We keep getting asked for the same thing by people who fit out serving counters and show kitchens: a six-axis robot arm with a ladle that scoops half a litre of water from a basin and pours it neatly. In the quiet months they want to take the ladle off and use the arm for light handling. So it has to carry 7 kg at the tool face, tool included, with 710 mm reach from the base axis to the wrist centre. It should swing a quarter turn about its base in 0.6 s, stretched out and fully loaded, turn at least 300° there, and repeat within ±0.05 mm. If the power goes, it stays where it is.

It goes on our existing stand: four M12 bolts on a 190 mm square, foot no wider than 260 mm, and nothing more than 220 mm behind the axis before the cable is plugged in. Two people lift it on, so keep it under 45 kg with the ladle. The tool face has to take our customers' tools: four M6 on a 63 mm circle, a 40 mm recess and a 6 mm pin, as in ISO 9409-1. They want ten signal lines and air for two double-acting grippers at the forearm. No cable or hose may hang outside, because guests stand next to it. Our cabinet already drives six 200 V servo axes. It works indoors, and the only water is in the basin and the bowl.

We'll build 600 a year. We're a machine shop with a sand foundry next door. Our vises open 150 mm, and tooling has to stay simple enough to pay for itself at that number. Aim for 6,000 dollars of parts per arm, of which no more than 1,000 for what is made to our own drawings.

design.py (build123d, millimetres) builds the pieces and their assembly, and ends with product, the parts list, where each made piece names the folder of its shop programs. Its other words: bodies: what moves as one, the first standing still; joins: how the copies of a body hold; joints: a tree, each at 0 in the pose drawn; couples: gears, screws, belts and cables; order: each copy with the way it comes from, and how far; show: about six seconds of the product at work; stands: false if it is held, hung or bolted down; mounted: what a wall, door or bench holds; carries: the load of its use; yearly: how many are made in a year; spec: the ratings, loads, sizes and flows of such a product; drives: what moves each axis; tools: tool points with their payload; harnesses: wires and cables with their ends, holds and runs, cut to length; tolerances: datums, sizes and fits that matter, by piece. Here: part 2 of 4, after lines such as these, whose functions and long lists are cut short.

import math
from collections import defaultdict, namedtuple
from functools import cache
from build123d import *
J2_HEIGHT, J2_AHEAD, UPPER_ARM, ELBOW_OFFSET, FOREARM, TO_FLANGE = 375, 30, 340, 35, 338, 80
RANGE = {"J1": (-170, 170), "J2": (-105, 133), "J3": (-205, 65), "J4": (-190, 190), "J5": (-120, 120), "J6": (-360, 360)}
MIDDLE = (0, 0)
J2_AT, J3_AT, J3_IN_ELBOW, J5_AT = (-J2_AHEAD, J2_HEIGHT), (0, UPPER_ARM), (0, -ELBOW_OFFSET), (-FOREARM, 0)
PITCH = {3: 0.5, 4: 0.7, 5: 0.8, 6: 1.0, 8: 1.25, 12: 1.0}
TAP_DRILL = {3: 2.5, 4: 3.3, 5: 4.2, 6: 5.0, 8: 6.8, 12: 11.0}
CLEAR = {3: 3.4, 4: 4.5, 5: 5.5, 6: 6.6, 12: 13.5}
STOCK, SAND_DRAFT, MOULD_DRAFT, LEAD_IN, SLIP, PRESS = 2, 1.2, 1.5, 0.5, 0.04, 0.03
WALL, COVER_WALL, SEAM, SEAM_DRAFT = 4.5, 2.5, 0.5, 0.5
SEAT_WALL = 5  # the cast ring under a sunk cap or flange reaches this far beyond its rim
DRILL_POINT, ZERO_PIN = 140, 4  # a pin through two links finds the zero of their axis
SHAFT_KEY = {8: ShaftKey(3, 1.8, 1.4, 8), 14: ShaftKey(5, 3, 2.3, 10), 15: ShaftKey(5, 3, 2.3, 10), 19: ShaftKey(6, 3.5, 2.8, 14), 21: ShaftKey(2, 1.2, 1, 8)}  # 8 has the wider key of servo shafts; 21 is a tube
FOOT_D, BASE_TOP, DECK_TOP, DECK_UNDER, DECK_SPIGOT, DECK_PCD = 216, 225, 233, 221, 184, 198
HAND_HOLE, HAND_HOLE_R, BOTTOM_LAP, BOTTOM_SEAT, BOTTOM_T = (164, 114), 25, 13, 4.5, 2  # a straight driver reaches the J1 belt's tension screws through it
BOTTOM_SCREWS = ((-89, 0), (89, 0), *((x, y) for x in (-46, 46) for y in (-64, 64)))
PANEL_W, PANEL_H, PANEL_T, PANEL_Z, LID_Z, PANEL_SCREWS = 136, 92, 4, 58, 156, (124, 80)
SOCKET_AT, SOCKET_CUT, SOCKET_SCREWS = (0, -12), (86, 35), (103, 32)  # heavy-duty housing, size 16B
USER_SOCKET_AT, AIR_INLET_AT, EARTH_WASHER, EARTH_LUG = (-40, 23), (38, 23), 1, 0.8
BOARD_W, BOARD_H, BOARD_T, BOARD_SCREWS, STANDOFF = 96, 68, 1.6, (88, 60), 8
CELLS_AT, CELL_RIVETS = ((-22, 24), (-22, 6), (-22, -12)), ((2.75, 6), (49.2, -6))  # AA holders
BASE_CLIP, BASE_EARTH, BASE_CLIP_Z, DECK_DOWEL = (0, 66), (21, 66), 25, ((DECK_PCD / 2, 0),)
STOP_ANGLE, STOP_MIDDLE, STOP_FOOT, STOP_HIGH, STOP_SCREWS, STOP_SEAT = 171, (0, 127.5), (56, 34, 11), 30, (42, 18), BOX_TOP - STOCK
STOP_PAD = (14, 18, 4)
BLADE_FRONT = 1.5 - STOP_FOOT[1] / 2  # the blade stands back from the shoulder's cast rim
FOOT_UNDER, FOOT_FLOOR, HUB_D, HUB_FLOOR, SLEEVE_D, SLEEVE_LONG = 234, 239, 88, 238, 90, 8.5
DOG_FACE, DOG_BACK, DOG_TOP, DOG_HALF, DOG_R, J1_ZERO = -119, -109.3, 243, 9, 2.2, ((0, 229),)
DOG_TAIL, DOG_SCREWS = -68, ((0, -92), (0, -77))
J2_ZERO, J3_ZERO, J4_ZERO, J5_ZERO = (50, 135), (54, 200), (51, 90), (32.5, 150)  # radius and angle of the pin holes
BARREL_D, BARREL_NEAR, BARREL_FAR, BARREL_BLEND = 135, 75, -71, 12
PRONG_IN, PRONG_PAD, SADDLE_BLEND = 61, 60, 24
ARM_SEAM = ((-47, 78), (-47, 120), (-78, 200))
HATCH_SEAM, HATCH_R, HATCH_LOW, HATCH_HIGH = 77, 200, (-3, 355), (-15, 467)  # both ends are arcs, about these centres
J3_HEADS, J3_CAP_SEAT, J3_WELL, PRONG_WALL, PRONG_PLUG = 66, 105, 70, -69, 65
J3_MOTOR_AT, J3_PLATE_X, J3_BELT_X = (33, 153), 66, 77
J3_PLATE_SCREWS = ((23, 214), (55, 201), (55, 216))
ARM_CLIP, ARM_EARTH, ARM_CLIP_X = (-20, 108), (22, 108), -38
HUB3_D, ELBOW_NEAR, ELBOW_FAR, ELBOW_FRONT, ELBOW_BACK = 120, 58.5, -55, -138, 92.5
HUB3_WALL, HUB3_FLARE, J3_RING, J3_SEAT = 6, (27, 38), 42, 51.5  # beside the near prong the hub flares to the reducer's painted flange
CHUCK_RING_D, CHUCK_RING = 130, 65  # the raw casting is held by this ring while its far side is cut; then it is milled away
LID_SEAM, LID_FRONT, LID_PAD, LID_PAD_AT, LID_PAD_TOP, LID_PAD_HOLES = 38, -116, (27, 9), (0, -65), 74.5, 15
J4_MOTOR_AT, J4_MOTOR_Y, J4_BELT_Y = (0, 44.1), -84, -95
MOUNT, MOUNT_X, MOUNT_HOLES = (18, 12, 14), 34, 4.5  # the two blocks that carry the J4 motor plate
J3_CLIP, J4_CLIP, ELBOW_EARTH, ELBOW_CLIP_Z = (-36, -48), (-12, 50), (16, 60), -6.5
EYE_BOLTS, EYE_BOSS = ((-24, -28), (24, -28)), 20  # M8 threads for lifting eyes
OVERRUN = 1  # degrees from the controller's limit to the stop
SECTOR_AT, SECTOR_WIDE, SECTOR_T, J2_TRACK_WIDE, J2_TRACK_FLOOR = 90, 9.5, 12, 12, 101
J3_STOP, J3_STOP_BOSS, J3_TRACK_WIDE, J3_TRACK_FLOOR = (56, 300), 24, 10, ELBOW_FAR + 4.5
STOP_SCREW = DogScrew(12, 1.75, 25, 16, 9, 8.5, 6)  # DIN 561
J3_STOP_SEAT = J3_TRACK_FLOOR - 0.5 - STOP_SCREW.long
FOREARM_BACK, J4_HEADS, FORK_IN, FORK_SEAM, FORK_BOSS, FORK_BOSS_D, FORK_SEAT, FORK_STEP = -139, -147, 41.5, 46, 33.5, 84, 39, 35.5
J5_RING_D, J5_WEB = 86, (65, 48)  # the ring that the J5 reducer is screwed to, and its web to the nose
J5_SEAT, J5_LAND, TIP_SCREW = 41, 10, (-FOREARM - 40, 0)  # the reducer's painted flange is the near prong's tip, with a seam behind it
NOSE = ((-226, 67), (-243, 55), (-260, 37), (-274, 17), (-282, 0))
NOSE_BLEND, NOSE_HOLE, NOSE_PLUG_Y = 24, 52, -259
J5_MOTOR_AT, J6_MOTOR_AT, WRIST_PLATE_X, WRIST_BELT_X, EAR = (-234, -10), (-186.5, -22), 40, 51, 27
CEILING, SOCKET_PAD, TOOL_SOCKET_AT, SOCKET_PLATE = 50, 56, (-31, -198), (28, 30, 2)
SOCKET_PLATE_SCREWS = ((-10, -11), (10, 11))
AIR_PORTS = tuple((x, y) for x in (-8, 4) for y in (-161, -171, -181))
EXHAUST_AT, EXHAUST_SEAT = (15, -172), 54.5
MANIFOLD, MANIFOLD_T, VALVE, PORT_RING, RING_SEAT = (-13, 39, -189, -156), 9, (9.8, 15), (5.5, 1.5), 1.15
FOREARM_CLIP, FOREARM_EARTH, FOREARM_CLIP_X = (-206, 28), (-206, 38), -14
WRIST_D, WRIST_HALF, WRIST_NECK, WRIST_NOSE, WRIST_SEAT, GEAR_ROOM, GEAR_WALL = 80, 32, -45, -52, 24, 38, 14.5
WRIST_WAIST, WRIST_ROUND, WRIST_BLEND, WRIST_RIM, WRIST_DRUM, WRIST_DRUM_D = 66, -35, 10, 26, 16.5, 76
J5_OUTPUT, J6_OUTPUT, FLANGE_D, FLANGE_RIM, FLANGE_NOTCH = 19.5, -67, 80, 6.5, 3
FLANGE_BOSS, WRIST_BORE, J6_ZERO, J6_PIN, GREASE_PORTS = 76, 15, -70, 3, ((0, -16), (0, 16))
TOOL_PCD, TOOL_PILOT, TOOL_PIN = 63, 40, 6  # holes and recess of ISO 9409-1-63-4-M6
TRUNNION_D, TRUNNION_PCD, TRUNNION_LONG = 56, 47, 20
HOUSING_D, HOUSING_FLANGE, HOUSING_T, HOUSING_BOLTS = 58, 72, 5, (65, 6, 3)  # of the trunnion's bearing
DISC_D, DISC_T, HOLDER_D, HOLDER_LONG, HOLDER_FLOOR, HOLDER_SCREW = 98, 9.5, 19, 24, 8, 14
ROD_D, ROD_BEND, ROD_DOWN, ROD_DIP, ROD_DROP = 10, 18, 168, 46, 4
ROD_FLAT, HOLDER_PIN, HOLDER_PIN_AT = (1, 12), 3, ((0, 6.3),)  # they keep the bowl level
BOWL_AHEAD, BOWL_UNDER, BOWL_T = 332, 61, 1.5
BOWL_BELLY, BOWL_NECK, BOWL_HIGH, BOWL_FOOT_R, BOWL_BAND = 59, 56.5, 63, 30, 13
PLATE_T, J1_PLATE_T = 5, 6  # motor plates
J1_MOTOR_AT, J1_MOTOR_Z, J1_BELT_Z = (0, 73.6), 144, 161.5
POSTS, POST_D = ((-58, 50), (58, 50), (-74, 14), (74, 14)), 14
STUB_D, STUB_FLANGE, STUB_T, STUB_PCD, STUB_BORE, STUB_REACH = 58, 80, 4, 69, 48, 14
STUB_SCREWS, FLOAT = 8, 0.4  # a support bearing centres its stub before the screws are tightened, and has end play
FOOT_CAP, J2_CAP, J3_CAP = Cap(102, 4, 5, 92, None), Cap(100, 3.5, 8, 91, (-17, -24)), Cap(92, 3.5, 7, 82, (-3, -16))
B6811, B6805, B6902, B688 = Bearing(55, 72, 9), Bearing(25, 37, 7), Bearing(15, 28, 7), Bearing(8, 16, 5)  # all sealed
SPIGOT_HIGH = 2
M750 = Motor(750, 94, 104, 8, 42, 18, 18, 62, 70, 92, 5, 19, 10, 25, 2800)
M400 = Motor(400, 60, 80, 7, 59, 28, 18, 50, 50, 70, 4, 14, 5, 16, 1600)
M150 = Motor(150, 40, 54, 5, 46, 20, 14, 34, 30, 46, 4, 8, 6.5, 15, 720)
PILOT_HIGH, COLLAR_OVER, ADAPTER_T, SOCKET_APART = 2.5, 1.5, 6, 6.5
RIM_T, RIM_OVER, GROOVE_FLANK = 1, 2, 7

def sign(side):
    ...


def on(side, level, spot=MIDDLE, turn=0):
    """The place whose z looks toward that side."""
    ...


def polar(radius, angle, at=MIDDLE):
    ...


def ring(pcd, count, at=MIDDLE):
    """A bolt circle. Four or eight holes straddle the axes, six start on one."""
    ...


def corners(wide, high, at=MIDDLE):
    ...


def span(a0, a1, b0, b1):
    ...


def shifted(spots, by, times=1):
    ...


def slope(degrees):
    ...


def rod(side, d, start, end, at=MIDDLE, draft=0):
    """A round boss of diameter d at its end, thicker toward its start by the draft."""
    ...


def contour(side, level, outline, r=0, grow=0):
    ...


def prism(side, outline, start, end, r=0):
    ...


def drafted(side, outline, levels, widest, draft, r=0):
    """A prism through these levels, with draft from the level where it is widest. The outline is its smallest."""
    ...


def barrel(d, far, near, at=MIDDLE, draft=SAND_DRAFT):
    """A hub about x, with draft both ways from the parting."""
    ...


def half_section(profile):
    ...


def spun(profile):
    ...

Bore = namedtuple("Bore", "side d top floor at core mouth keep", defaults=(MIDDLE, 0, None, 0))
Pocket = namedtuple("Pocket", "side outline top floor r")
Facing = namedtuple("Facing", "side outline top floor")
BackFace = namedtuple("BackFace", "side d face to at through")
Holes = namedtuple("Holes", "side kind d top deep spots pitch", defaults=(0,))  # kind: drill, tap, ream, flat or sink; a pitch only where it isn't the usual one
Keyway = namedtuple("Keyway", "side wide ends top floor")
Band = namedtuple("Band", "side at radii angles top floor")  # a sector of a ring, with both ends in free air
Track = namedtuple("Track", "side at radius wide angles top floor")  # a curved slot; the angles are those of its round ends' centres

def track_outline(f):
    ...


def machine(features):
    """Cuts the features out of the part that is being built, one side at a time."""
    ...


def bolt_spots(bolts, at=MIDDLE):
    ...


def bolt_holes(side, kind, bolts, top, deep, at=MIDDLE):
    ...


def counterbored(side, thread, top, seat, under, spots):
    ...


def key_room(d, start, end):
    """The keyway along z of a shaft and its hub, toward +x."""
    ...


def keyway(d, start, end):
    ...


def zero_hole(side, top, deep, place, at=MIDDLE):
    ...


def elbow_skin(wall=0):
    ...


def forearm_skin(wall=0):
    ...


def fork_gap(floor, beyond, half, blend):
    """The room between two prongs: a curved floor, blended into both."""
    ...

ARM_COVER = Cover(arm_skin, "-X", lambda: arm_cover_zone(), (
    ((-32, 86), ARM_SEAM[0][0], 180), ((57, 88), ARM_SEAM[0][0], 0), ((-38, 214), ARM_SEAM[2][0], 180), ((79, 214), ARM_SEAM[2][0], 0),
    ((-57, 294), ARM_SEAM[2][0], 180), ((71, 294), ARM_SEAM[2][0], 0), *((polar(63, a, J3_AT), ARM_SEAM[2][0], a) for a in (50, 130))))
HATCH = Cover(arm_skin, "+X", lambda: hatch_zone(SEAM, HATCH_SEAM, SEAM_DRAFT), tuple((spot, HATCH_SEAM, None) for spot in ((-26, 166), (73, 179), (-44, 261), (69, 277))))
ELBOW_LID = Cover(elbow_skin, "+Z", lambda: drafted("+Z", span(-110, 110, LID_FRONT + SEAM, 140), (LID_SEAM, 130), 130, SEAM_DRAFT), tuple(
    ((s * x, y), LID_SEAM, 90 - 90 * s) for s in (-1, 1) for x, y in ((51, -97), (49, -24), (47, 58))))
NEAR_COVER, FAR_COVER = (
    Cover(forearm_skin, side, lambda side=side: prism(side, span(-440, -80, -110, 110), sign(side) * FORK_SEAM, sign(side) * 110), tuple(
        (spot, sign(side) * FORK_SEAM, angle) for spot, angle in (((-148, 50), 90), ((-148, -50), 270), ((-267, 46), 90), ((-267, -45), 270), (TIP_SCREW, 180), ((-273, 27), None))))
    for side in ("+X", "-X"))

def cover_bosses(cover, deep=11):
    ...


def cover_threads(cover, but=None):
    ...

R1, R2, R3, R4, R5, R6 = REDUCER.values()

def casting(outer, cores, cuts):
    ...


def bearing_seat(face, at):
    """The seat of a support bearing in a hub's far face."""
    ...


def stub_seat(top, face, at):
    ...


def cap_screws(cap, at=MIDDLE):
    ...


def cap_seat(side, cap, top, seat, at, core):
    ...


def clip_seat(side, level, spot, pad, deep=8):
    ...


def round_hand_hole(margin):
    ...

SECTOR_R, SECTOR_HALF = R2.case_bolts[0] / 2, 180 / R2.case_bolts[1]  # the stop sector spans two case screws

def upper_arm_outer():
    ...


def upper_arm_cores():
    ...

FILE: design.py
UPPER_ARM_CUTS = [
    Bore("+X", BARREL_D + 22, BARREL_NEAR + STOCK + 1, BARREL_NEAR, core=R2.body - 10),
    Bore("+X", R2.body, BARREL_NEAR, 56, core=R2.body - 10, mouth=BARREL_NEAR),
    bolt_holes("+X", "tap", R2.case_bolts, BARREL_NEAR, 11.5),
    Pocket("+X", span(-80, 105, HATCH_LOW[1] - HATCH_R + 32, HATCH_HIGH[1] - HATCH_R - 4), 111, HATCH_SEAM, 10.5),
    Band("+X", HATCH_LOW, (HATCH_R - 38, HATCH_R), (252, 304), 111, HATCH_SEAM),
    Band("+X", HATCH_HIGH, (HATCH_R, HATCH_R + 38), (252, 304), 111, HATCH_SEAM),
    Pocket("+X", span(2, 66, 188, 228), J3_PLATE_X + STOCK + 1, J3_PLATE_X, 5.5),
    *cap_seat("+X", J3_CAP, 112, J3_CAP_SEAT, J3_AT, J3_WELL - 8),
    Bore("+X", J3_WELL, J3_CAP_SEAT, J3_HEADS, J3_AT, core=R3.spigot - 8),
    Bore("+X", R3.spigot, J3_HEADS, PRONG_PAD - 3, J3_AT, core=R3.spigot - 8, mouth=J3_HEADS),
    BackFace("+X", R3.output + 4, PRONG_PAD, PRONG_PAD - 4, J3_AT, R3.spigot),
    bolt_holes("+X", "drill", R3.output_bolts, J3_HEADS, 9, J3_AT),
    Holes("+X", "tap", 4, J3_PLATE_X, 9, J3_PLATE_SCREWS),
    *cover_threads(HATCH),
    Bore("-X", BARREL_D + 22, BARREL_FAR - STOCK - 1, BARREL_FAR, core=58),
    *bearing_seat(BARREL_FAR, MIDDLE),
    Facing("-X", span(-75, 92, ARM_SEAM[2][1] - 4, 414), ARM_SEAM[2][0] - STOCK - 1, ARM_SEAM[2][0]),
    Pocket("-X", span(-62, 95, ARM_SEAM[0][1], ARM_SEAM[1][1]), -78, ARM_SEAM[0][0], 10.5),
    *stub_seat(PRONG_WALL - STOCK - 1, PRONG_WALL, J3_AT),
    BackFace("-X", 96, -PRONG_PAD, 4 - PRONG_PAD, J3_AT, STUB_D),
    *clip_seat("-X", ARM_CLIP_X, ARM_CLIP, span(-8, 69, -9, 9), 11),
    Holes("-X", "tap", 4, ARM_CLIP_X, 11, (ARM_EARTH,)),
    zero_hole("-X", BARREL_FAR, 8, J2_ZERO),
    Holes("-X", "flat", 8, PRONG_WALL, -PRONG_WALL - PRONG_PLUG, (polar(*J3_ZERO, J3_AT),)),
    zero_hole("-X", -PRONG_PLUG, 6, J3_ZERO, J3_AT),
    Bore("-X", J3_STOP_BOSS + 4, J3_STOP_SEAT - STOCK, J3_STOP_SEAT, polar(*J3_STOP, J3_AT)),
    Holes("-X", "tap", STOP_SCREW.thread, J3_STOP_SEAT, 19, (polar(*J3_STOP, J3_AT),), STOP_SCREW.pitch),
    *cover_threads(ARM_COVER),
    Facing("-Z", corners(70, 24), -BARREL_D / 2 - 7, -BARREL_D / 2 - 2),  # where the gate was
]


def make_upper_arm():
    return casting(upper_arm_outer(), upper_arm_cores(), UPPER_ARM_CUTS)


# ---------------------------------------------------------------- elbow
MOUNT_Y = J4_MOTOR_Y - PLATE_T - MOUNT[1] / 2
MOUNT_SCREWS = tuple((s * (MOUNT_X + MOUNT_HOLES), MOUNT_Y) for s in (-1, 1))
REAR_BAR = ((-62, J4_CLIP[1]), (J4_CLIP[0] + 10, J4_CLIP[1]), (ELBOW_EARTH[0] - 4, ELBOW_EARTH[1]), (ELBOW_EARTH[0] + 6, ELBOW_EARTH[1]))  # cranked round the J3 reducer


def hub_flare(wall=0):
    (start, full), end, r = (x + wall / 2 for x in HUB3_FLARE), J3_SEAT + STOCK, R3.flange / 2 - wall
    return spun([(0, start), (HUB3_D / 2 - wall, start), (r + (end - full) * slope(SAND_DRAFT), full), (r, end), (0, end)]).moved(on("+X", 0, J3_IN_ELBOW, 90))


@cache
def elbow_outer():
    front, step, top = ELBOW_FRONT - STOCK, LID_FRONT + STOCK, LID_SEAM + STOCK
    with BuildPart() as body:
        add(elbow_skin())
        add([barrel(HUB3_D, -ELBOW_NEAR, ELBOW_NEAR + STOCK, J3_IN_ELBOW), hub_flare()])
        add(drafted("+X", ((front, -110), (ELBOW_BACK, -110), (ELBOW_BACK, top), (step, top), (step, 90), (front, 90)), (-63, 0, 63), 0, SAND_DRAFT), mode=Mode.INTERSECT)
        add(rod("+X", CHUCK_RING_D, J3_SEAT, CHUCK_RING, J3_IN_ELBOW, SAND_DRAFT))
    return body.part


@cache
def elbow_cores():
    with BuildPart() as room:
        add(elbow_skin(WALL))
        add(prism("+Y", corners(200, 200), ELBOW_FRONT + 6, ELBOW_BACK - WALL), mode=Mode.INTERSECT)
        add([rod("+X", HUB3_D - 2 * HUB3_WALL, ELBOW_FAR + 5, 45, J3_IN_ELBOW), hub_flare(HUB3_WALL)])
        add([rod("+X", R3.case_bolts[0] + 12, 70, J3_RING, J3_IN_ELBOW), rod("-X", B6811.d + 12, -70, ELBOW_FAR + 12, J3_IN_ELBOW)], mode=Mode.SUBTRACT)
        add(rod("+X", R3.flange + 2 * SEAT_WALL, 70, J3_SEAT - WALL, J3_IN_ELBOW), mode=Mode.SUBTRACT)
        add([rod("-X", d, -70, inside, J3_IN_ELBOW) for d, inside in ((HUB3_D + 26, ELBOW_FAR + 5), (2 * (J3_STOP[0] + WALL) + J3_TRACK_WIDE, J3_TRACK_FLOOR + WALL))], mode=Mode.SUBTRACT)
        add(rod("+Y", R4.flange + 10, -150, LID_FRONT - 3), mode=Mode.SUBTRACT)
        add(cover_bosses(ELBOW_LID), mode=Mode.SUBTRACT)
        add([prism("+Z", corners(34, MOUNT[1], (s * (MOUNT_X + 11), MOUNT_Y - 1)), LID_SEAM - 10, LID_SEAM + STOCK, 4) for s in (-1, 1)], mode=Mode.SUBTRACT)
        add([rod("+Y", EYE_BOSS - 2, ELBOW_BACK, ELBOW_BACK - EYE_BOSS, spot) for spot in EYE_BOLTS] + [rod("+X", 10, ELBOW_FAR, ELBOW_FAR + 10, polar(*J3_ZERO, J3_IN_ELBOW))], mode=Mode.SUBTRACT)
        bars = span(-62, J3_CLIP[0] + 20, J3_CLIP[1] - 6, J3_CLIP[1] + 6), shifted(REAR_BAR, (0, -6)) + shifted(REAR_BAR[::-1], (0, 6))
        add([prism("+Z", bar, ELBOW_CLIP_Z - 8, ELBOW_CLIP_Z + STOCK, 4) for bar in bars], mode=Mode.SUBTRACT)
        add([rod("+X", R3.body - 8, 30, 85, J3_IN_ELBOW, SAND_DRAFT), rod("-X", 59, -35, -85, J3_IN_ELBOW, SAND_DRAFT), rod("-Y", R4.body - 6, -110, -165)])
        add([rod("-X", B6811.d - 6, ELBOW_FAR + B6811.wide - STOCK, -85, J3_IN_ELBOW, SAND_DRAFT), rod("-Y", R4.flange - 4, -131, -165)])
    return [room.part]


J3_TRACK_OVER = OVERRUN - math.degrees((J3_TRACK_WIDE - STOP_SCREW.point) / 2 / J3_STOP[0])  # less the screw's play in the track's ends
ELBOW_CUTS = [
    Bore("+X", R3.flange + 1, CHUCK_RING + 1, J3_SEAT, J3_IN_ELBOW, core=R3.body - 10),
    Bore("+X", R3.body, J3_SEAT, PRONG_PAD - R3.long - 1, J3_IN_ELBOW, core=R3.body - 10, mouth=J3_SEAT),
    bolt_holes("+X", "tap", R3.case_bolts, J3_SEAT, 11, J3_IN_ELBOW),
    Bore("-X", HUB3_D + 18, -ELBOW_NEAR - 1, ELBOW_FAR, J3_IN_ELBOW, core=58),
    *bearing_seat(ELBOW_FAR, J3_IN_ELBOW),
    Track("-X", J3_IN_ELBOW, J3_STOP[0], J3_TRACK_WIDE, tuple(J3_STOP[1] - end + s * J3_TRACK_OVER for s, end in zip((-1, 1), RANGE["J3"][::-1])), ELBOW_FAR, J3_TRACK_FLOOR),
    zero_hole("-X", ELBOW_FAR, 6, J3_ZERO, J3_IN_ELBOW),
    Facing("-Y", corners(126, 130), ELBOW_FRONT - STOCK - 2, ELBOW_FRONT),
    Bore("-Y", R4.flange + 1, ELBOW_FRONT, FOREARM_BACK + R4.back, core=R4.body - 8),
    Bore("-Y", R4.body, FOREARM_BACK + R4.back, LID_FRONT - 1, core=R4.body - 8, mouth=FOREARM_BACK + R4.back),
    bolt_holes("-Y", "tap", R4.case_bolts, FOREARM_BACK + R4.back, 11),
    Pocket("+Z", span(-76, 76, LID_FRONT, -90), 76, LID_SEAM + STOCK + 2, 10.5),
    Pocket("+Z", span(-76, 76, LID_FRONT, 100), LID_SEAM + STOCK + 2, LID_SEAM, 10.5),
    *clip_seat("+Z", ELBOW_CLIP_Z, J3_CLIP, span(-8, 23, -9, 9), 10),
    *clip_seat("+Z", ELBOW_CLIP_Z, J4_CLIP, span(-9, 38, -9, ELBOW_EARTH[1] - J4_CLIP[1] + 7.5), 10),
    Holes("+Z", "tap", 4, ELBOW_CLIP_Z, 10, (ELBOW_EARTH,)),
    Holes("+Z", "tap", 4, LID_SEAM, 12, MOUNT_SCREWS),
    *cover_threads(ELBOW_LID),
    zero_hole("-Y", ELBOW_FRONT, 8, J4_ZERO),
    Holes("+Y", "flat", EYE_BOSS, ELBOW_BACK + STOCK, STOCK + 1, EYE_BOLTS),
    Holes("+Y", "tap", 8, ELBOW_BACK - 1, 13.5, EYE_BOLTS),
]


def make_elbow():
    return casting(elbow_outer(), elbow_cores(), ELBOW_CUTS)


# ---------------------------------------------------------------- forearm
WRIST_MOTORS = (("+X", J5_MOTOR_AT), ("-X", J6_MOTOR_AT))
EARS = ((-EAR, 0), (EAR, 0))
PLATE_RECESS = (2 * EAR + 16, M150.side + 1)  # takes a wrist motor's plate; cored, with stock


def nose_gap(wall):
    floor = [(y + 1.3 * wall, z) for y, z in NOSE + tuple((y, -z) for y, z in NOSE[-2::-1])]
    return fork_gap(floor, ((-400, -NOSE[0][1]), (-400, NOSE[0][1])), FORK_IN + wall, NOSE_BLEND + wall)


@cache
def forearm_outer():
    with BuildPart() as body:
        add(forearm_skin())
        add(drafted("+X", span(-400, FOREARM_BACK + STOCK, -80, 80), (-FORK_SEAM - STOCK, 0, FORK_SEAM + STOCK), 0, SAND_DRAFT), mode=Mode.INTERSECT)
    return body.part

@cache
def forearm_cores():
    with BuildPart() as gap:
        add(nose_gap(0))
        add([rod("+X", d, s * 50, s * FORK_BOSS, J5_AT) for d, s in ((FORK_BOSS_D, -1), (J5_RING_D, 1))], mode=Mode.SUBTRACT)
        add(prism("+X", corners(*J5_WEB, (J5_WEB[0] / 2 - FOREARM, 0)), 50, FORK_BOSS), mode=Mode.SUBTRACT)
        add([rod("+X", d - 8, 0, s * 70, J5_AT, SAND_DRAFT) for d, s in ((HOUSING_D, -1), (R5.body, 1))])
        add(rod("+Y", NOSE_HOLE - 7, -290, NOSE_PLUG_Y + 6))
        add([rod("+X", d - 5, s * (seat + STOCK), s * 70, J5_AT, SAND_DRAFT) for d, s, seat in ((HOUSING_FLANGE, -1, FORK_SEAT), (J5_RING_D - 2, 1, J5_SEAT))])
    with BuildPart() as room:
        add(forearm_skin(WALL))
        add(prism("+X", span(-300, FOREARM_BACK - 6, -80, 80), -FORK_IN, FORK_IN), mode=Mode.INTERSECT)
        add(nose_gap(WALL), mode=Mode.SUBTRACT)
        add([rod("+Y", 50, -130, J4_HEADS - STOCK), rod("+Y", NOSE_HOLE + 9, -300, NOSE_PLUG_Y + 2)], mode=Mode.SUBTRACT)
        add(prism("+Z", ((-50, -140), (25, -140), (25, -191), (-13, -191), (-13, -216), (-50, -216)), CEILING - STOCK, 70, 4), mode=Mode.SUBTRACT)
        add(cover_bosses(NEAR_COVER, 13)[:2] + cover_bosses(FAR_COVER, 13)[:2], mode=Mode.SUBTRACT)
        add([prism(side, corners(2 * EAR + 20, 48, at), sign(side) * 50, sign(side) * (WRIST_PLATE_X - 6), 6) for side, at in WRIST_MOTORS], mode=Mode.SUBTRACT)
        add(prism("+X", shifted(span(-6, 6, -5.5, 38), FOREARM_CLIP), FOREARM_CLIP_X + 7, FOREARM_CLIP_X - STOCK, 4), mode=Mode.SUBTRACT)
        add([rod("+X", M150.cap + 4, s * 25, s * 70, at, SAND_DRAFT) for s in (-1, 1) for _, at in WRIST_MOTORS])
        add([prism("+X", shifted(span(-15.5, 15.5, 0, 40), at), -sign(side) * 25, -sign(side) * (FORK_SEAM + STOCK + 1), 4) for side, at in WRIST_MOTORS])  # room for the motors' sockets
        recess = corners(*(size - 2 * STOCK for size in PLATE_RECESS))
        add([prism(side, shifted(recess, at), sign(side) * (WRIST_PLATE_X + STOCK), sign(side) * (FORK_SEAM + STOCK + 1), 4) for side, at in WRIST_MOTORS])
    return [gap.part, room.part]


def fork_side(side, motor_at, flange, pilot, seat, bolts):
    s = sign(side)
    return [
        Facing(side, span(-386, -134, -60, 60), s * (FORK_SEAM + STOCK + 1), s * FORK_SEAM),
        Bore(side, flange + 0.6, s * FORK_SEAM, s * seat, J5_AT, core=pilot - 10),
        Bore(side, pilot, s * seat, s * (FORK_BOSS - 1), J5_AT, core=pilot - 10, mouth=s * seat),
        Pocket(side, corners(*PLATE_RECESS, motor_at), s * FORK_SEAM, s * WRIST_PLATE_X, 4.5),
        Pocket(side, corners(M150.side + 4, M150.side + 1, motor_at), s * WRIST_PLATE_X, s * (WRIST_PLATE_X - 7), 3.2),
        Pocket(side, span(-240, -158, 17, 43), s * FORK_SEAM, s * (FORK_IN - 1), 5.5),
        bolt_holes(side, "tap", bolts, s * seat, 8, J5_AT),
        Holes(side, "tap", 3, s * WRIST_PLATE_X, 8, shifted(EARS, motor_at)),
    ]


FOREARM_CUTS = [
    *fork_side("+X", J5_MOTOR_AT, R5.flange, R5.body, J5_SEAT, R5.case_bolts),
    Pocket("+X", shifted(span(-48, J5_LAND, -58, 58), J5_AT), FORK_SEAM, J5_SEAT, 10.5),
    BackFace("+X", J5_RING_D + 2, FORK_STEP, FORK_STEP - 4, J5_AT, R5.body),  # the face seal's seat
    *cover_threads(NEAR_COVER, but=TIP_SCREW),
    Pocket("+X", span(MANIFOLD[2] - 8, MANIFOLD[3] + 6.5, CEILING - 29, CEILING), FORK_SEAM, MANIFOLD[0], 6),  # the manifold's seat
    *fork_side("-X", J6_MOTOR_AT, HOUSING_FLANGE, HOUSING_D, FORK_SEAT, HOUSING_BOLTS),
    *cover_threads(FAR_COVER),
    *clip_seat("-X", FOREARM_CLIP_X, FOREARM_CLIP, span(-12, 12, -8.5, 14.5), 8.5),
    Holes("-X", "tap", 4, FOREARM_CLIP_X, 8.5, (FOREARM_EARTH,)),
    zero_hole("-X", -FORK_SEAT, 7, J5_ZERO, J5_AT),
    Facing("+Y", corners(100, 124), FOREARM_BACK + STOCK + 2, FOREARM_BACK),
    Bore("+Y", R4.spigot, FOREARM_BACK, J4_HEADS - 3, mouth=FOREARM_BACK),
    BackFace("+Y", 51, J4_HEADS, J4_HEADS - 4, MIDDLE, R4.spigot),
    bolt_holes("+Y", "drill", R4.output_bolts, FOREARM_BACK, 11),
    zero_hole("+Y", FOREARM_BACK, 4, J4_ZERO),
    Holes("-Y", "flat", NOSE_HOLE - 2, -285, 29, (MIDDLE,)),
    Bore("-Y", NOSE_HOLE, -285, NOSE_PLUG_Y),
    Pocket("+Z", corners(SOCKET_PLATE[0] + 1, SOCKET_PLATE[1] + 1, TOOL_SOCKET_AT), 60, SOCKET_PAD, 3.2),
    Bore("+Z", 22, SOCKET_PAD, CEILING - STOCK - 1, TOOL_SOCKET_AT),
    Holes("+Z", "tap", 3, SOCKET_PAD, 9.5, shifted(SOCKET_PLATE_SCREWS, TOOL_SOCKET_AT)),
    Holes("+Z", "tap", 5, 60, 12, AIR_PORTS),
    *counterbored("+Z", 6, 60, EXHAUST_SEAT, CEILING, (EXHAUST_AT,)),
]


def make_forearm():
    return casting(forearm_outer(), forearm_cores(), FOREARM_CUTS)


NOSE_PLUG_RIM = NOSE_PLUG_Y - 0.2  # on a bed of sealant


def nose_plug_outside():
    r = NOSE_HOLE / 2 - 0.1
    return spun([(0, 0), (r, 0), (r - 0.35, 32), (0, 32)]).moved(on("-Y", NOSE_PLUG_RIM)).cut(nose_gap(0))


def nose_plug_inside():
    return rod("-Y", NOSE_HOLE - 2 * COVER_WALL - 2, NOSE_PLUG_Y + 2, NOSE_PLUG_Y - 32, draft=2).cut(nose_gap(COVER_WALL))


def make_nose_plug():  # shuts the driver's way to the J4 bolts, flush with the nose
    with BuildPart() as plug:
        add(nose_plug_outside())
        add(nose_plug_inside(), mode=Mode.SUBTRACT)
    return plug.part


# ================================================================ turned pieces
# A profile runs from the axis or bore at the low end, out, up the outside and back in.
def turned(profile, cuts=()):
    with BuildPart() as piece:
        revolve(half_section(profile), Axis.Z)
        machine(cuts)
    return piece.part


def seal_shoulder(d, seat):
    """The rib in a bore that a lip seal is pressed home on."""
    return [(d / 2, seat), (d / 2 - 2.5, seat), (d / 2 - 2.5, seat - 1.2), (d / 2, seat - 1.2)]


DECK_SEAL = BASE_TOP + 0.5
DECK = [(R1.body / 2, DECK_UNDER, LEAD_IN), (DECK_SPIGOT / 2 - SLIP, DECK_UNDER, 1), (DECK_SPIGOT / 2 - SLIP, BASE_TOP), (FOOT_D / 2, BASE_TOP, 0.3),
        (FOOT_D / 2, DECK_TOP, 0.3), (R1.body / 2, DECK_TOP, LEAD_IN), *seal_shoulder(R1.body, DECK_SEAL)]
DECK_CUTS = [
    *counterbored("+Z", 5, DECK_TOP, DECK_TOP - 5, BASE_TOP, ring(DECK_PCD, 8)),
    bolt_holes("+Z", "tap", R1.case_bolts, DECK_TOP, 14),
    *counterbored("+Z", 6, DECK_TOP, DECK_TOP - 6, DECK_UNDER, POSTS),
    Holes("+Z", "ream", 5, DECK_TOP, DECK_TOP - BASE_TOP + 1, DECK_DOWEL),
    Holes("-Y", "drill", ZERO_PIN, -FOOT_D / 2, 6, J1_ZERO),
]


def make_deck():
    return turned(DECK, DECK_CUTS)


POST_LONG = DECK_UNDER - J1_MOTOR_Z - J1_PLATE_T
POST = [(0, 0), (POST_D / 2, 0, LEAD_IN), (POST_D / 2, POST_LONG, LEAD_IN), (0, POST_LONG)]
POST_CUTS = [Holes("-Z", "tap", 6, 0, 14, (MIDDLE,)), Holes("+Z", "tap", 6, POST_LONG, 14, (MIDDLE,))]


def make_motor_post():
    return turned(POST, POST_CUTS)


def cap_radius(cap):
    """A cap's crown is part of a sphere."""
    return ((cap.d / 2) ** 2 + (cap.high - cap.rim) ** 2) / (2 * (cap.high - cap.rim))


CAP_SCREW_SEAT = 2


def cap_cuts(cap):
    port = [Holes("+Z", "tap", 8, cap.high, cap.high + 2.5, (cap.port,))] if cap.port else []
    return counterbored("+Z", 3, cap.high, CAP_SCREW_SEAT, 0, cap_screws(cap)) + port


def round_cap(cap):
    r = cap.d / 2
    with BuildPart() as piece:
        with BuildSketch(Plane.XZ):
            with BuildLine():
                Polyline((0, cap.high), (0, 0), (r, 0), (r, cap.rim))
                RadiusArc((0, cap.high), (r, cap.rim), cap_radius(cap))
            make_face()
        revolve(axis=Axis.Z)
        machine(cap_cuts(cap))
    return piece.part


def make_foot_cap():
    return round_cap(FOOT_CAP)


def make_shoulder_cap():
    return round_cap(J2_CAP)


def make_elbow_cap():
    return round_cap(J3_CAP)


# One ring of each bearing is pressed on, by itself. The other is a sliding fit, so no force goes through the balls.
def journal(b, tight=False):
    """Radius of a k5 or g6 seat for an inner ring."""
    return b.bore / 2 + (0.003 if tight else -0.01)


def eye(b, tight=True):
    """Radius of an N7 or G7 seat for an outer ring."""
    return (b.d - PRESS / 2) / 2 if tight else b.d / 2 + 0.01


STUB_END = -STUB_REACH - B6811.wide
STUB = [(STUB_BORE / 2, STUB_END, 1.5), (journal(B6811), STUB_END, LEAD_IN), (journal(B6811), FLOAT - STUB_REACH), ((STUB_D - FLOAT) / 2, FLOAT - STUB_REACH, 0.3), ((STUB_D - FLOAT) / 2, 0),
        (STUB_FLANGE / 2, 0, 0.3), (STUB_FLANGE / 2, STUB_T, LEAD_IN), (STUB_BORE / 2, STUB_T, 3)]
STUB_CUTS = [Holes("+Z", "drill", CLEAR[4], STUB_T, STUB_T + 0.5, ring(STUB_PCD, STUB_SCREWS)), Holes("+Z", "tap", 4, STUB_T, STUB_T + 1.5, ring(STUB_PCD, 2))]  # two jacking threads


def make_bearing_stub():
    return turned(STUB, STUB_CUTS)


ADAPTER_PILOT = 80
ADAPTER = [(M750.pilot / 2, 0, LEAD_IN), (M750.corner / 2, 0, LEAD_IN), (M750.corner / 2, ADAPTER_T, LEAD_IN), ((ADAPTER_PILOT - SLIP) / 2, ADAPTER_T),
           ((ADAPTER_PILOT - SLIP) / 2, ADAPTER_T + 1.5, LEAD_IN), (M750.pilot / 2, ADAPTER_T + 1.5, LEAD_IN)]
ADAPTER_CUTS = [Holes("-Z", "drill", CLEAR[M750.screw], 0, ADAPTER_T + 0.5, ring(M750.pcd, 4))]


def make_motor_adapter():
    return turned(ADAPTER, ADAPTER_CUTS)


def guide_tube(r):
    """Bonded into a hollow reducer's output, it keeps the harness off the fast input shaft."""
    seat, tube, bore, end = r.bore / 2 - 0.05, r.bore / 2 - 0.6, r.bore / 2 - 2.1, -SPIGOT_HIGH - r.long - r.tail - 12
    return [(bore, end, 0.8), (tube, end, 0.3), (tube, -14), (seat, -12), (seat, 0), (seat + 3, 0), (seat + 3, 2, 0.3), (bore, 2, 1.5)]


def make_j1_guide_tube():
    return turned(guide_tube(R1))


def make_j4_guide_tube():
    return turned(guide_tube(R4))


TRUNNION_T, TRUNNION_SHOULDER = 5, 12
TRUNNION = [(6.8, B688.wide), (eye(B688), B688.wide), (eye(B688), 0, 0.3), ((TRUNNION_D - SLIP) / 2, 0, LEAD_IN), ((TRUNNION_D - SLIP) / 2, TRUNNION_T, 0.3), (14, TRUNNION_T), (14, TRUNNION_SHOULDER - FLOAT),
            (journal(B6805), TRUNNION_SHOULDER - FLOAT), (journal(B6805), TRUNNION_LONG, LEAD_IN), (eye(B688), TRUNNION_LONG, 0.3), (eye(B688), TRUNNION_LONG - B688.wide), (6.8, TRUNNION_LONG - B688.wide)]
TRUNNION_CUTS = [Holes("-Z", "drill", CLEAR[3], 0, TRUNNION_T + 0.5, ring(TRUNNION_PCD, 4))]


def make_trunnion():
    return turned(TRUNNION, TRUNNION_CUTS)


HOUSING_SEAT, HOUSING_TOP = WRIST_SEAT + TRUNNION_SHOULDER + B6805.wide - FORK_SEAT, FORK_SEAM - FORK_SEAT - 0.5
HOUSING = [(16.5, HOUSING_SEAT), (eye(B6805), HOUSING_SEAT), (eye(B6805), -3, LEAD_IN), ((HOUSING_D - SLIP) / 2, -3, LEAD_IN), ((HOUSING_D - SLIP) / 2, 0), (HOUSING_FLANGE / 2, 0, 0.3),
           (HOUSING_FLANGE / 2, HOUSING_T, 0.3), (23, HOUSING_T), (23, HOUSING_TOP, LEAD_IN), (16.5, HOUSING_TOP, 0.3)]
HOUSING_PIN_AT = polar(J5_ZERO[0], -J5_ZERO[1])
HOUSING_CUTS = [bolt_holes("+Z", "drill", HOUSING_BOLTS, HOUSING_T, HOUSING_T + 0.5), Holes("+Z", "drill", ZERO_PIN + 0.2, HOUSING_T, HOUSING_T + 0.5, (HOUSING_PIN_AT,))]


def make_bearing_housing():
    return turned(HOUSING, HOUSING_CUTS)


FLANGE_LONG, FLANGE_HEADS, FLANGE_FLOOR, WRIST_TUBE_D, FLANGE_GAP = TO_FLANGE + J6_OUTPUT, 4, 7, 16, 0.5
NOSE_LONG, NOSE_WEB = TO_FLANGE + WRIST_NOSE - FLANGE_RIM - FLANGE_GAP, R6.back - FLANGE_GAP
NOSE_STEP, NOSE_HEADS, NOSE_SKIRT = R6.back - R6.front, 10.5, FLANGE_BOSS / 2 + FLANGE_GAP
NOSE_RING = [(R6.body / 2, NOSE_STEP, LEAD_IN), (WRIST_D / 2, NOSE_STEP, 0.3), (WRIST_D / 2, NOSE_LONG, LEAD_IN), (NOSE_SKIRT, NOSE_LONG, 0.3), (NOSE_SKIRT, NOSE_WEB), (R6.body / 2, NOSE_WEB, 0.3)]
NOSE_RING_CUTS = [*counterbored("+Z", 3, NOSE_WEB, NOSE_HEADS, NOSE_STEP, ring(*R6.case_bolts[:2])), Holes("-Y", "drill", J6_PIN, -WRIST_D / 2, 4, ((0, WRIST_NOSE - J6_ZERO),))]


def make_nose_ring():
    return turned(NOSE_RING, NOSE_RING_CUTS)


FLANGE = [(WRIST_TUBE_D / 2 + 0.03, SPIGOT_HIGH + 0.2), (R6.spigot / 2, SPIGOT_HIGH + 0.2), (R6.spigot / 2, 0, 0.3),
          (FLANGE_BOSS / 2, 0, LEAD_IN), (FLANGE_BOSS / 2, FLANGE_LONG - FLANGE_RIM), (FLANGE_D / 2, FLANGE_LONG - FLANGE_RIM, 1), (FLANGE_D / 2, FLANGE_LONG, 1),
          (TOOL_PILOT / 2, FLANGE_LONG, LEAD_IN), (TOOL_PILOT / 2, FLANGE_FLOOR), (WRIST_TUBE_D / 2 + 0.03, FLANGE_FLOOR)]
TOOL_PIN_AT = (polar(TOOL_PCD / 2, 90),)
FLANGE_CUTS = [  # the tool's holes are blind, and the screw heads are sunk in the floor of the recess
    Holes("+Z", "tap", 6, FLANGE_LONG, 9, ring(TOOL_PCD, 4)),
    Holes("+Z", "ream", TOOL_PIN, FLANGE_LONG, 8, TOOL_PIN_AT),
    *counterbored("+Z", R6.output_bolts[2], FLANGE_FLOOR, FLANGE_HEADS, 0, bolt_spots(R6.output_bolts)),
    Keyway("+Z", FLANGE_NOTCH, (polar(FLANGE_D / 2 + 4, 12), polar(FLANGE_D / 2, 12)), FLANGE_LONG, FLANGE_LONG - FLANGE_RIM - 0.3),
    Holes("-Y", "drill", J6_PIN, -FLANGE_BOSS / 2, 5, ((0, J6_OUTPUT - J6_ZERO),)),
]


def make_tool_flange():
    return turned(FLANGE, FLANGE_CUTS)


SHAFT_START, SHAFT_COLLAR, SHAFT_END = 14, WRIST_SEAT + TRUNNION_LONG, WRIST_BELT_X + 4.5
SHAFT_R, SHAFT_NECK = journal(B688), SHAFT_END - SHAFT_KEY[B688.bore].long
GEAR_SHAFT = [(0, SHAFT_START), (SHAFT_R, SHAFT_START, LEAD_IN), (SHAFT_R, SHAFT_COLLAR), (5.2, SHAFT_COLLAR), (5.2, SHAFT_NECK), (SHAFT_R, SHAFT_NECK), (SHAFT_R, SHAFT_END, LEAD_IN), (0, SHAFT_END)]
GEAR_SHAFT_CUTS = [keyway(B688.bore, SHAFT_START - 2, WRIST_SEAT - 0.5), keyway(B688.bore, SHAFT_END + 2, SHAFT_NECK)]


def make_gear_shaft():
    return turned(GEAR_SHAFT, GEAR_SHAFT_CUTS)


QUILL_D, QUILL_END, QUILL_COLLAR = B6902.bore, -30, 3.5
QUILL_R, QUILL_SEAT = QUILL_D / 2 - 0.01, QUILL_COLLAR + B6902.wide
QUILL = [(0, QUILL_END), (QUILL_R, QUILL_END, LEAD_IN), (QUILL_R, SPIGOT_HIGH + 0.5), (8.5, SPIGOT_HIGH + 0.5), (8.5, QUILL_COLLAR), (journal(B6902, True), QUILL_COLLAR),
         (journal(B6902, True), QUILL_SEAT), (QUILL_R, QUILL_SEAT + 1), (QUILL_R, R3.nose, LEAD_IN), (0, R3.nose)]
QUILL_CUTS = [Holes("+Z", "drill", CLEAR[5], R3.nose, R3.nose - QUILL_END + 0.5, (MIDDLE,)),
              keyway(QUILL_D, QUILL_END - 3, QUILL_END + SHAFT_KEY[QUILL_D].long), keyway(QUILL_D, R3.nose + 3, QUILL_SEAT + 2)]
CARRIER_STEP = J3_HEADS - PRONG_PAD
CARRIER = [(12.5, SPIGOT_HIGH + 0.2), ((R3.spigot - SLIP) / 2, SPIGOT_HIGH + 0.2, 0.3), ((R3.spigot - SLIP) / 2, CARRIER_STEP), (23.3, CARRIER_STEP), (23.3, QUILL_SEAT, LEAD_IN),
           (eye(B6902, False), QUILL_SEAT, 0.3), (eye(B6902, False), QUILL_COLLAR - FLOAT), (12.5, QUILL_COLLAR - FLOAT)]


def make_bearing_carrier():
    """Its bearing takes the pull of the J3 belt off the wave generator."""
    return turned(CARRIER)


def make_j3_input_shaft():
    """Goes in through the reducer's output once the elbow stands between the prongs."""
    return turned(QUILL, QUILL_CUTS)


WRIST_TUBE_LONG = FLANGE_FLOOR - J6_OUTPUT + WRIST_WAIST / 2 - 2


def make_wrist_tube():
    with BuildPart() as tube:
        with BuildSketch():
            Circle(WRIST_TUBE_D / 2)
            Circle(WRIST_BORE / 2, mode=Mode.SUBTRACT)
        extrude(amount=WRIST_TUBE_LONG)
    return tube.part


def tip_radius(pulley):
    return pulley.teeth * pulley.belt.pitch / math.tau - pulley.belt.line


def groove_radius(pulley):
    """Where the middles of the round groove bottoms lie."""
    return tip_radius(pulley) - pulley.belt.deep + pulley.belt.root


def pulley_profile(pulley):
    tip, half = tip_radius(pulley), (pulley.belt.wide + 1) / 2
    return [(pulley.bore / 2, -half - RIM_T, 0.3), (tip + RIM_OVER, -half - RIM_T), (tip + RIM_OVER, -half), (tip, -half), (tip, half), (pulley.bore / 2, half, 0.3)]


def pulley_holes(pulley):
    thread, tip, top = pulley.screw[0], tip_radius(pulley), (pulley.belt.wide + 1) / 2
    if pulley.pcd:
        return counterbored("+Z", thread, top, top - pulley.sunk, -top - RIM_T, ring(pulley.pcd, 4))[not pulley.sunk:]
    return [Holes(side, "tap", thread, tip, tip - pulley.bore / 2 + 2, (MIDDLE,)) for side in ("+X", "+Y")]


def make_pulley(pulley):
    """One rim each: the two pulleys of a belt have theirs on opposite sides."""
    belt, tip, half = pulley.belt, tip_radius(pulley), (pulley.belt.wide + 1) / 2
    with BuildSketch() as groove:
        with BuildLine():
            left, right = (polar(belt.root, s * (90 + GROOVE_FLANK)) for s in (1, -1))
            ThreePointArc(left, (-belt.root, 0), right)
            Polyline(right, polar(belt.deep, -GROOVE_FLANK, right), polar(belt.deep, GROOVE_FLANK, left), left)
        make_face()
    with BuildPart() as piece:
        revolve(half_section(pulley_profile(pulley)), Axis.Z)
        with BuildSketch(mode=Mode.PRIVATE) as teeth:
            Circle(tip)
            with PolarLocations(groove_radius(pulley), pulley.teeth):
                add(groove.sketch, mode=Mode.SUBTRACT)
            fillet([v for v in teeth.vertices() if math.hypot(v.X, v.Y) > tip - 0.01], belt.crest)
        with BuildSketch():
            Circle(tip + RIM_OVER + 1)
            add(teeth.sketch, mode=Mode.SUBTRACT)
        extrude(amount=half, both=True, mode=Mode.SUBTRACT)
        if not pulley.pcd:
            add(key_room(pulley.bore, -half - RIM_T, half), mode=Mode.SUBTRACT)
        machine(pulley_holes(pulley))
    return piece.part


# ================================================================ milled pieces
WRIST_BACK, J6_FLOOR = WRIST_WAIST / 2, J6_OUTPUT + R6.long - R6.hub[1] + 0.5
WRIST_SEAL = WRIST_BACK - 7
WRIST_CUTS = [
    Bore("-X", TRUNNION_D, -WRIST_HALF, -WRIST_SEAT, mouth=-WRIST_HALF),
    Bore("-X", GEAR_ROOM, -WRIST_SEAT, GEAR_WALL),
    Bore("-X", R5.spigot, GEAR_WALL, J5_OUTPUT + 1, mouth=GEAR_WALL),
    Holes("-X", "tap", 3, -WRIST_SEAT, 7, ring(TRUNNION_PCD, 4)),
    bolt_holes("-X", "drill", R5.output_bolts, GEAR_WALL, 6),  # their arc is open toward the driven mitre gear
    Holes("-X", "sink", 9, GEAR_WALL, 4.5, bolt_spots(R5.output_bolts)),
    zero_hole("-X", -WRIST_HALF, 4, J5_ZERO),
    Bore("+X", R5.body + 1, WRIST_HALF, J5_OUTPUT),
    Bore("+X", R5.spigot, J5_OUTPUT, J5_OUTPUT - 1, mouth=J5_OUTPUT),
    Bore("-Y", R6.body, WRIST_NOSE, J6_FLOOR, mouth=WRIST_NOSE),
    Bore("-Y", GEAR_ROOM - 1, J6_FLOOR, -12),
    bolt_holes("-Y", "tap", R6.case_bolts, WRIST_NOSE, 8.5),
    Bore("+Y", WRIST_TUBE_D + 6, WRIST_BACK, WRIST_SEAL),
    Bore("+Y", WRIST_TUBE_D + 1, WRIST_SEAL, 15),
    Holes("+Y", "flat", 6, WRIST_BACK, WRIST_BACK - WRIST_SEAL, GREASE_PORTS),  # inlet and outlet for the mitre gears' fluid grease
    Holes("+Y", "drill", TAP_DRILL[5], WRIST_SEAL, 22, GREASE_PORTS),
    Holes("+Y", "tap", 5, WRIST_SEAL, 7, GREASE_PORTS),
]


def make_wrist_body():
    """A waist behind the round nose, and on the near side a drum round the J5 reducer, with a rim for its seal."""
    flare, waist = WRIST_BACK + WRIST_BLEND, WRIST_NECK + WRIST_BLEND
    with BuildPart() as piece:
        with BuildSketch(Plane.YZ) as side:
            with BuildLine():
                for s in (-1, 1):
                    Line((0, s * WRIST_BACK), (waist, s * WRIST_BACK))
                    TangentArc((waist, s * WRIST_BACK), (WRIST_NECK, s * flare), tangent=(-1, 0))
                ThreePointArc((0, WRIST_BACK), (WRIST_BACK, 0), (0, -WRIST_BACK))
                Line((WRIST_NECK, flare), (WRIST_NECK, -flare))
            make_face()
        extrude(amount=WRIST_HALF, both=True)
        for start, d in ((WRIST_DRUM, WRIST_DRUM_D), (WRIST_RIM, FORK_BOSS_D)):
            with BuildSketch(Plane.YZ.offset(start)) as rim:
                add(side.sketch_local)
                Circle(d / 2)
                fillet([v for v in rim.vertices() if waist + 1 < v.X < 0], WRIST_BLEND)
            extrude(amount=WRIST_HALF - start)
        machine([Bore("-Y", 2 * WRIST_D, WRIST_NOSE, WRIST_ROUND, keep=WRIST_D)])
        add(rod("+Y", WRIST_D, WRIST_NOSE, WRIST_NECK))
        machine(WRIST_CUTS)
    return piece.part


# The J1 stop: a steel dog, let into the shoulder's foot, meets a padded blade on the base. It bears about 15 kN; the drive's peak gives 2.2.
DOG = ((DOG_FACE, BASE_TOP), (DOG_BACK, BASE_TOP), (DOG_BACK, FOOT_UNDER), (DOG_TAIL, FOOT_UNDER), (DOG_TAIL, DOG_TOP), (DOG_BACK - 2, DOG_TOP), (DOG_FACE, DOG_TOP - 5))
DOG_CUTS = [Holes("-Z", "drill", CLEAR[6], FOOT_UNDER, DOG_TOP - FOOT_UNDER + 0.5, DOG_SCREWS), Holes("-Z", "sink", 13.5, FOOT_UNDER, 6.75, DOG_SCREWS),
            Holes("-Y", "drill", ZERO_PIN, DOG_FACE, DOG_BACK - DOG_FACE + 0.5, J1_ZERO)]
STOP_CUTS = counterbored("+Z", 6, STOP_FOOT[2], STOP_FOOT[2] - 6, 0, corners(*STOP_SCREWS))


def blade_half(y):
    """The blade is a wedge, so that the dog meets its pads flat."""
    return (STOP_MIDDLE[1] + y) * slope(180 - STOP_ANGLE) + (DOG_HALF + STOP_PAD[2]) / math.cos(math.radians(STOP_ANGLE))


BLADE = tuple((a * blade_half(y), y) for a, y in span(-1, 1, BLADE_FRONT, STOP_FOOT[1] / 2))


def make_stop_dog():
    with BuildPart() as piece:
        add(prism("+X", DOG, -DOG_HALF, DOG_HALF, DOG_R))
        machine(DOG_CUTS)
    return piece.part


def make_stop_block():
    with BuildPart() as piece:
        Box(*STOP_FOOT, align=(Align.CENTER, Align.CENTER, Align.MIN))
        add(prism("+Z", BLADE, STOP_FOOT[2], STOP_HIGH))
        machine(STOP_CUTS)
    return piece.part


SECTOR_CUTS = [Holes("+Z", "drill", CLEAR[R2.case_bolts[2]], SECTOR_T, SECTOR_T + 0.5, tuple(polar(SECTOR_R, s * SECTOR_HALF) for s in (-1, 1)))]


def sector_outline():
    """Its ends have the radius of the track's ends, so they bear on their whole width."""
    with BuildSketch() as outline:
        add(track_outline(Track("+Z", MIDDLE, SECTOR_R, J2_TRACK_WIDE, (-SECTOR_HALF, SECTOR_HALF), 0, 0)))
        Circle(SECTOR_R + SECTOR_WIDE / 2, mode=Mode.INTERSECT)
        Circle(SECTOR_R - SECTOR_WIDE / 2, mode=Mode.SUBTRACT)
    return outline.sketch.face()


def make_stop_sector():
    with BuildPart() as piece:
        extrude(sector_outline(), SECTOR_T, (0, 0, 1))
        machine(SECTOR_CUTS)
    return piece.part


MOUNT_CUTS = [Holes("+Z", "drill", CLEAR[4], MOUNT[2], MOUNT[2] + 0.5, ((MOUNT_HOLES, 0),)), Holes("+Y", "tap", 4, MOUNT[1] / 2, MOUNT[1] + 1.5, ((-MOUNT_HOLES, MOUNT[2] / 2),))]


def make_block(size, cuts=()):
    with BuildPart() as piece:
        Box(*size, align=(Align.CENTER, Align.CENTER, Align.MIN))
        machine(cuts)
    return piece.part


# ================================================================ sheet pieces
# Outline with its corner radius, thickness, then holes (d, spot), slots (d, spot, travel, angle), windows and threads.
Plate = namedtuple("Plate", "outline r thick holes slots windows threads", defaults=((), (), (), ()))


def holes(d, spots):
    return tuple((d, spot) for spot in spots)


def slots(d, spots, travel, angle):
    return tuple((d, spot, travel, angle) for spot in spots)


def motor_screws(motor):
    return ring(motor.pcd, 4)[:: 2 if motor is M150 else 1]


def motor_plate(motor, outline, thick, slotted):
    return Plate(outline, 5, thick, ((motor.pilot + 0.2, MIDDLE),), slotted, (), ((motor.screw, motor_screws(motor)),))


def winged(reach, tip):
    """The square of a small motor, with a tapered wing on each side."""
    half = M150.side / 2 + 0.2
    return [(s * x, s * y) for s in (1, -1) for x, y in ((half, -half), (reach, -tip), (reach, tip), (half, half))]


PANEL_HOLES = holes(CLEAR[4], corners(*PANEL_SCREWS))

J4_SLOTS = tuple((J4_MOTOR_AT[1] - LID_SEAM - MOUNT[2] / 2, s * (MOUNT_X - MOUNT_HOLES)) for s in (-1, 1))  # its x lies along the belt
PLATES = {
    "J1 motor plate": motor_plate(M750, ((-84, -70), (-50, -70), (-36, -48), (36, -48), (50, -70), (84, -70), (84, -46), (66, -8), (36, 47), (-36, 47), (-66, -8), (-84, -46)),
                                  J1_PLATE_T, slots(CLEAR[6], shifted(POSTS, J1_MOTOR_AT, -1), 4, 90)),
    "J3 motor plate": motor_plate(M400, span(-30, 30, -30, 72), PLATE_T, slots(CLEAR[4], shifted(J3_PLATE_SCREWS, J3_MOTOR_AT, -1), 3, 90)),
    "J4 motor plate": motor_plate(M150, [spot[::-1] for spot in winged(37, 9)[::-1]], PLATE_T, slots(CLEAR[4], J4_SLOTS, 4, 0)),
    "Wrist motor plate": motor_plate(M150, winged(EAR + 6, 6), PLATE_T, slots(3.6, EARS, 2, 0)),
    "Connector panel": Plate(corners(PANEL_W, PANEL_H), 5, PANEL_T, PANEL_HOLES + ((16.2, USER_SOCKET_AT),), (), (corners(*SOCKET_CUT, SOCKET_AT),),
                             ((4, corners(*SOCKET_SCREWS, SOCKET_AT)), (12, (AIR_INLET_AT,)))),
    "Battery lid": Plate(corners(PANEL_W, PANEL_H), 5, PANEL_T, PANEL_HOLES, threads=((3, corners(*BOARD_SCREWS)),)),
    "Bottom plate": Plate(round_hand_hole(BOTTOM_LAP), HAND_HOLE_R + BOTTOM_LAP, BOTTOM_T, holes(CLEAR[4], BOTTOM_SCREWS)),
    "Socket plate": Plate(corners(*SOCKET_PLATE[:2]), 3.5, SOCKET_PLATE[2], holes(CLEAR[3], SOCKET_PLATE_SCREWS) + ((16.2, MIDDLE),)),
}


def plate_sketch(plate):
    with BuildSketch() as flat:
        Polygon(*plate.outline, align=None)
        fillet(flat.vertices(), plate.r)
        for d, spot in plate.holes:
            with Locations(spot):
                Circle(d / 2, mode=Mode.SUBTRACT)
        for d, spot, travel, angle in plate.slots:
            with Locations(spot):
                SlotCenterToCenter(travel, d, angle, mode=Mode.SUBTRACT)
        for window in plate.windows:
            add(Face(contour("+Z", 0, window, 2)), mode=Mode.SUBTRACT)
    return flat.sketch


def plate_threads(plate):
    return [Holes("+Z", "tap", thread, plate.thick, plate.thick + 2 * PITCH[thread], spots) for thread, spots in plate.threads]


def make_plate(name):
    plate = PLATES[name]
    with BuildPart() as piece:
        extrude(plate_sketch(plate), plate.thick)
        machine(plate_threads(plate))
    return piece.part


def make_backup_board():
    with BuildPart() as board:
        with BuildSketch():
            Rectangle(BOARD_W, BOARD_H)
            with Locations(*corners(*BOARD_SCREWS)):
                Circle(1.6, mode=Mode.SUBTRACT)
            with Locations(*CELLS_AT), Locations(*CELL_RIVETS):
                Circle(1.3, mode=Mode.SUBTRACT)
        extrude(amount=BOARD_T)
    return board.part


# ================================================================ the ladle
DISC_SPIGOT, DISC_HEADS, HOLDER_SEAT, HOLDER_HEAD = 5, 3.5, DISC_T - 1.5, 2.5
DISC = [(0, -DISC_SPIGOT), ((TOOL_PILOT - SLIP) / 2, -DISC_SPIGOT, LEAD_IN), ((TOOL_PILOT - SLIP) / 2, 0), (DISC_D / 2, 0, LEAD_IN), (DISC_D / 2, DISC_T, LEAD_IN), (0, DISC_T)]
DISC_CUTS = [
    *counterbored("+Z", 6, DISC_T, DISC_HEADS, 0, ring(TOOL_PCD, 4)),
    Bore("+Z", HOLDER_D + 0.2, DISC_T, HOLDER_SEAT),
    *counterbored("-Z", 6, -DISC_SPIGOT, HOLDER_HEAD, HOLDER_SEAT, (MIDDLE,)),
    Holes("+Z", "ream", HOLDER_PIN, HOLDER_SEAT, 3, HOLDER_PIN_AT),
    Holes("-Z", "ream", TOOL_PIN, 0, 5, TOOL_PIN_AT),
]
HOLDER = [(0, 0), (HOLDER_D / 2, 0, LEAD_IN), (HOLDER_D / 2, HOLDER_LONG, 1), (0, HOLDER_LONG)]
HOLDER_CUTS = [
    Holes("+Z", "flat", ROD_D + 0.2, HOLDER_LONG, HOLDER_LONG - HOLDER_FLOOR, (MIDDLE,)),
    Holes("-Z", "tap", 6, 0, HOLDER_FLOOR + 2, (MIDDLE,)),
    Holes("-Z", "ream", HOLDER_PIN, 0, 3.5, HOLDER_PIN_AT),
    Holes("+X", "tap", 4, HOLDER_D / 2, 7, ((0, HOLDER_SCREW),)),
]


def make_tool_disc():
    return turned(DISC, DISC_CUTS)


def make_rod_holder():
    return turned(HOLDER, HOLDER_CUTS)


ROD_START, ROD_END = TO_FLANGE + HOLDER_SEAT + HOLDER_FLOOR, BOWL_AHEAD - BOWL_NECK
ROD_CUTS = [Pocket("+X", span(-ROD_START - ROD_FLAT[1], 6 - ROD_START, -ROD_D, ROD_D), ROD_D / 2, ROD_D / 2 - ROD_FLAT[0], 5.5)]


def make_ladle_rod():
    down, up, bottom, r = -ROD_DOWN, -ROD_DOWN - 2 * ROD_BEND, ROD_BEND - ROD_DIP, ROD_BEND
    with BuildPart() as piece:
        with BuildLine(Plane.YZ):
            Line((-ROD_START, 0), (down + r, 0))
            TangentArc((down + r, 0), (down, -r), tangent=(-1, 0))
            Line((down, -r), (down, bottom))
            ThreePointArc((down, bottom), (down - r, -ROD_DIP), (up, bottom))
            Line((up, bottom), (up, -ROD_DROP - r))
            TangentArc((up, -ROD_DROP - r), (up - r, -ROD_DROP), tangent=(0, 1))
            Line((up - r, -ROD_DROP), (-ROD_END, -ROD_DROP))
        with BuildSketch(Plane.XZ.offset(ROD_START)):
            Circle(ROD_D / 2)
        sweep()
        machine(ROD_CUTS)
    return piece.part


def bowl_line(inset):
    """From the middle of the bottom to the rim: a round belly, then a drawn-in band."""
    belly, neck, foot, band = BOWL_BELLY - inset, BOWL_NECK - inset, BOWL_BELLY - BOWL_FOOT_R, BOWL_HIGH - BOWL_BAND
    with BuildLine(Plane.XZ) as line:
        Line((0, inset), (foot, inset))
        TangentArc((foot, inset), (belly, BOWL_FOOT_R), tangent=(1, 0))
        Line((belly, BOWL_FOOT_R), (belly, band - 8))
        TangentArc((belly, band - 8), ((belly + neck) / 2, band - 4), tangent=(0, 1))
        TangentArc((neck, band), ((belly + neck) / 2, band - 4), tangent=(0, -1))
        Line((neck, band), (neck, BOWL_HIGH))
    return Wire(line.edges())


def make_bowl():
    outside, inside = bowl_line(0), bowl_line(BOWL_T)
    ends = [Edge.make_line((0, 0, 0), (0, 0, BOWL_T)), Edge.make_line((BOWL_NECK, 0, BOWL_HIGH), (BOWL_NECK - BOWL_T, 0, BOWL_HIGH))]
    with BuildPart() as piece:
        revolve(Face(Wire([*outside.edges(), *inside.edges(), *ends])), Axis.Z)
    return piece.part


# ================================================================ bought parts
RUN = 0.05  # running gap inside bought units
CUP_WALL, CUP_FLOOR, QUILL_PASS, GREASE_PLUG = 0.8, 1, 21, 12


def reducer_inside(r):
    """Depth of the crossed roller bearing, radius of the flexible cup, and the depths between which its teeth mesh."""
    long = r.long - r.hub[1]
    return round(0.42 * r.long), 1.27 * r.size, 0.62 * long, long - 3.5


def case_threads(r):
    if r is R5:
        return [Holes("-Z", "tap", 3, -r.back, r.back - r.front, shifted((TIP_SCREW,), J5_AT, -1))]
    return [Holes("-Z", "tap", M750.screw, -r.long, 8, ring(M750.pcd, 4))] if r is R2 else []


def output_threads(r):
    return [bolt_holes("+Z", "tap", r.output_bolts, 0, reducer_inside(r)[0] - 1.5)] + [Holes("+Z", "tap", GREASE_PLUG, SPIGOT_HIGH, 10, (MIDDLE,))] * (r is R2)
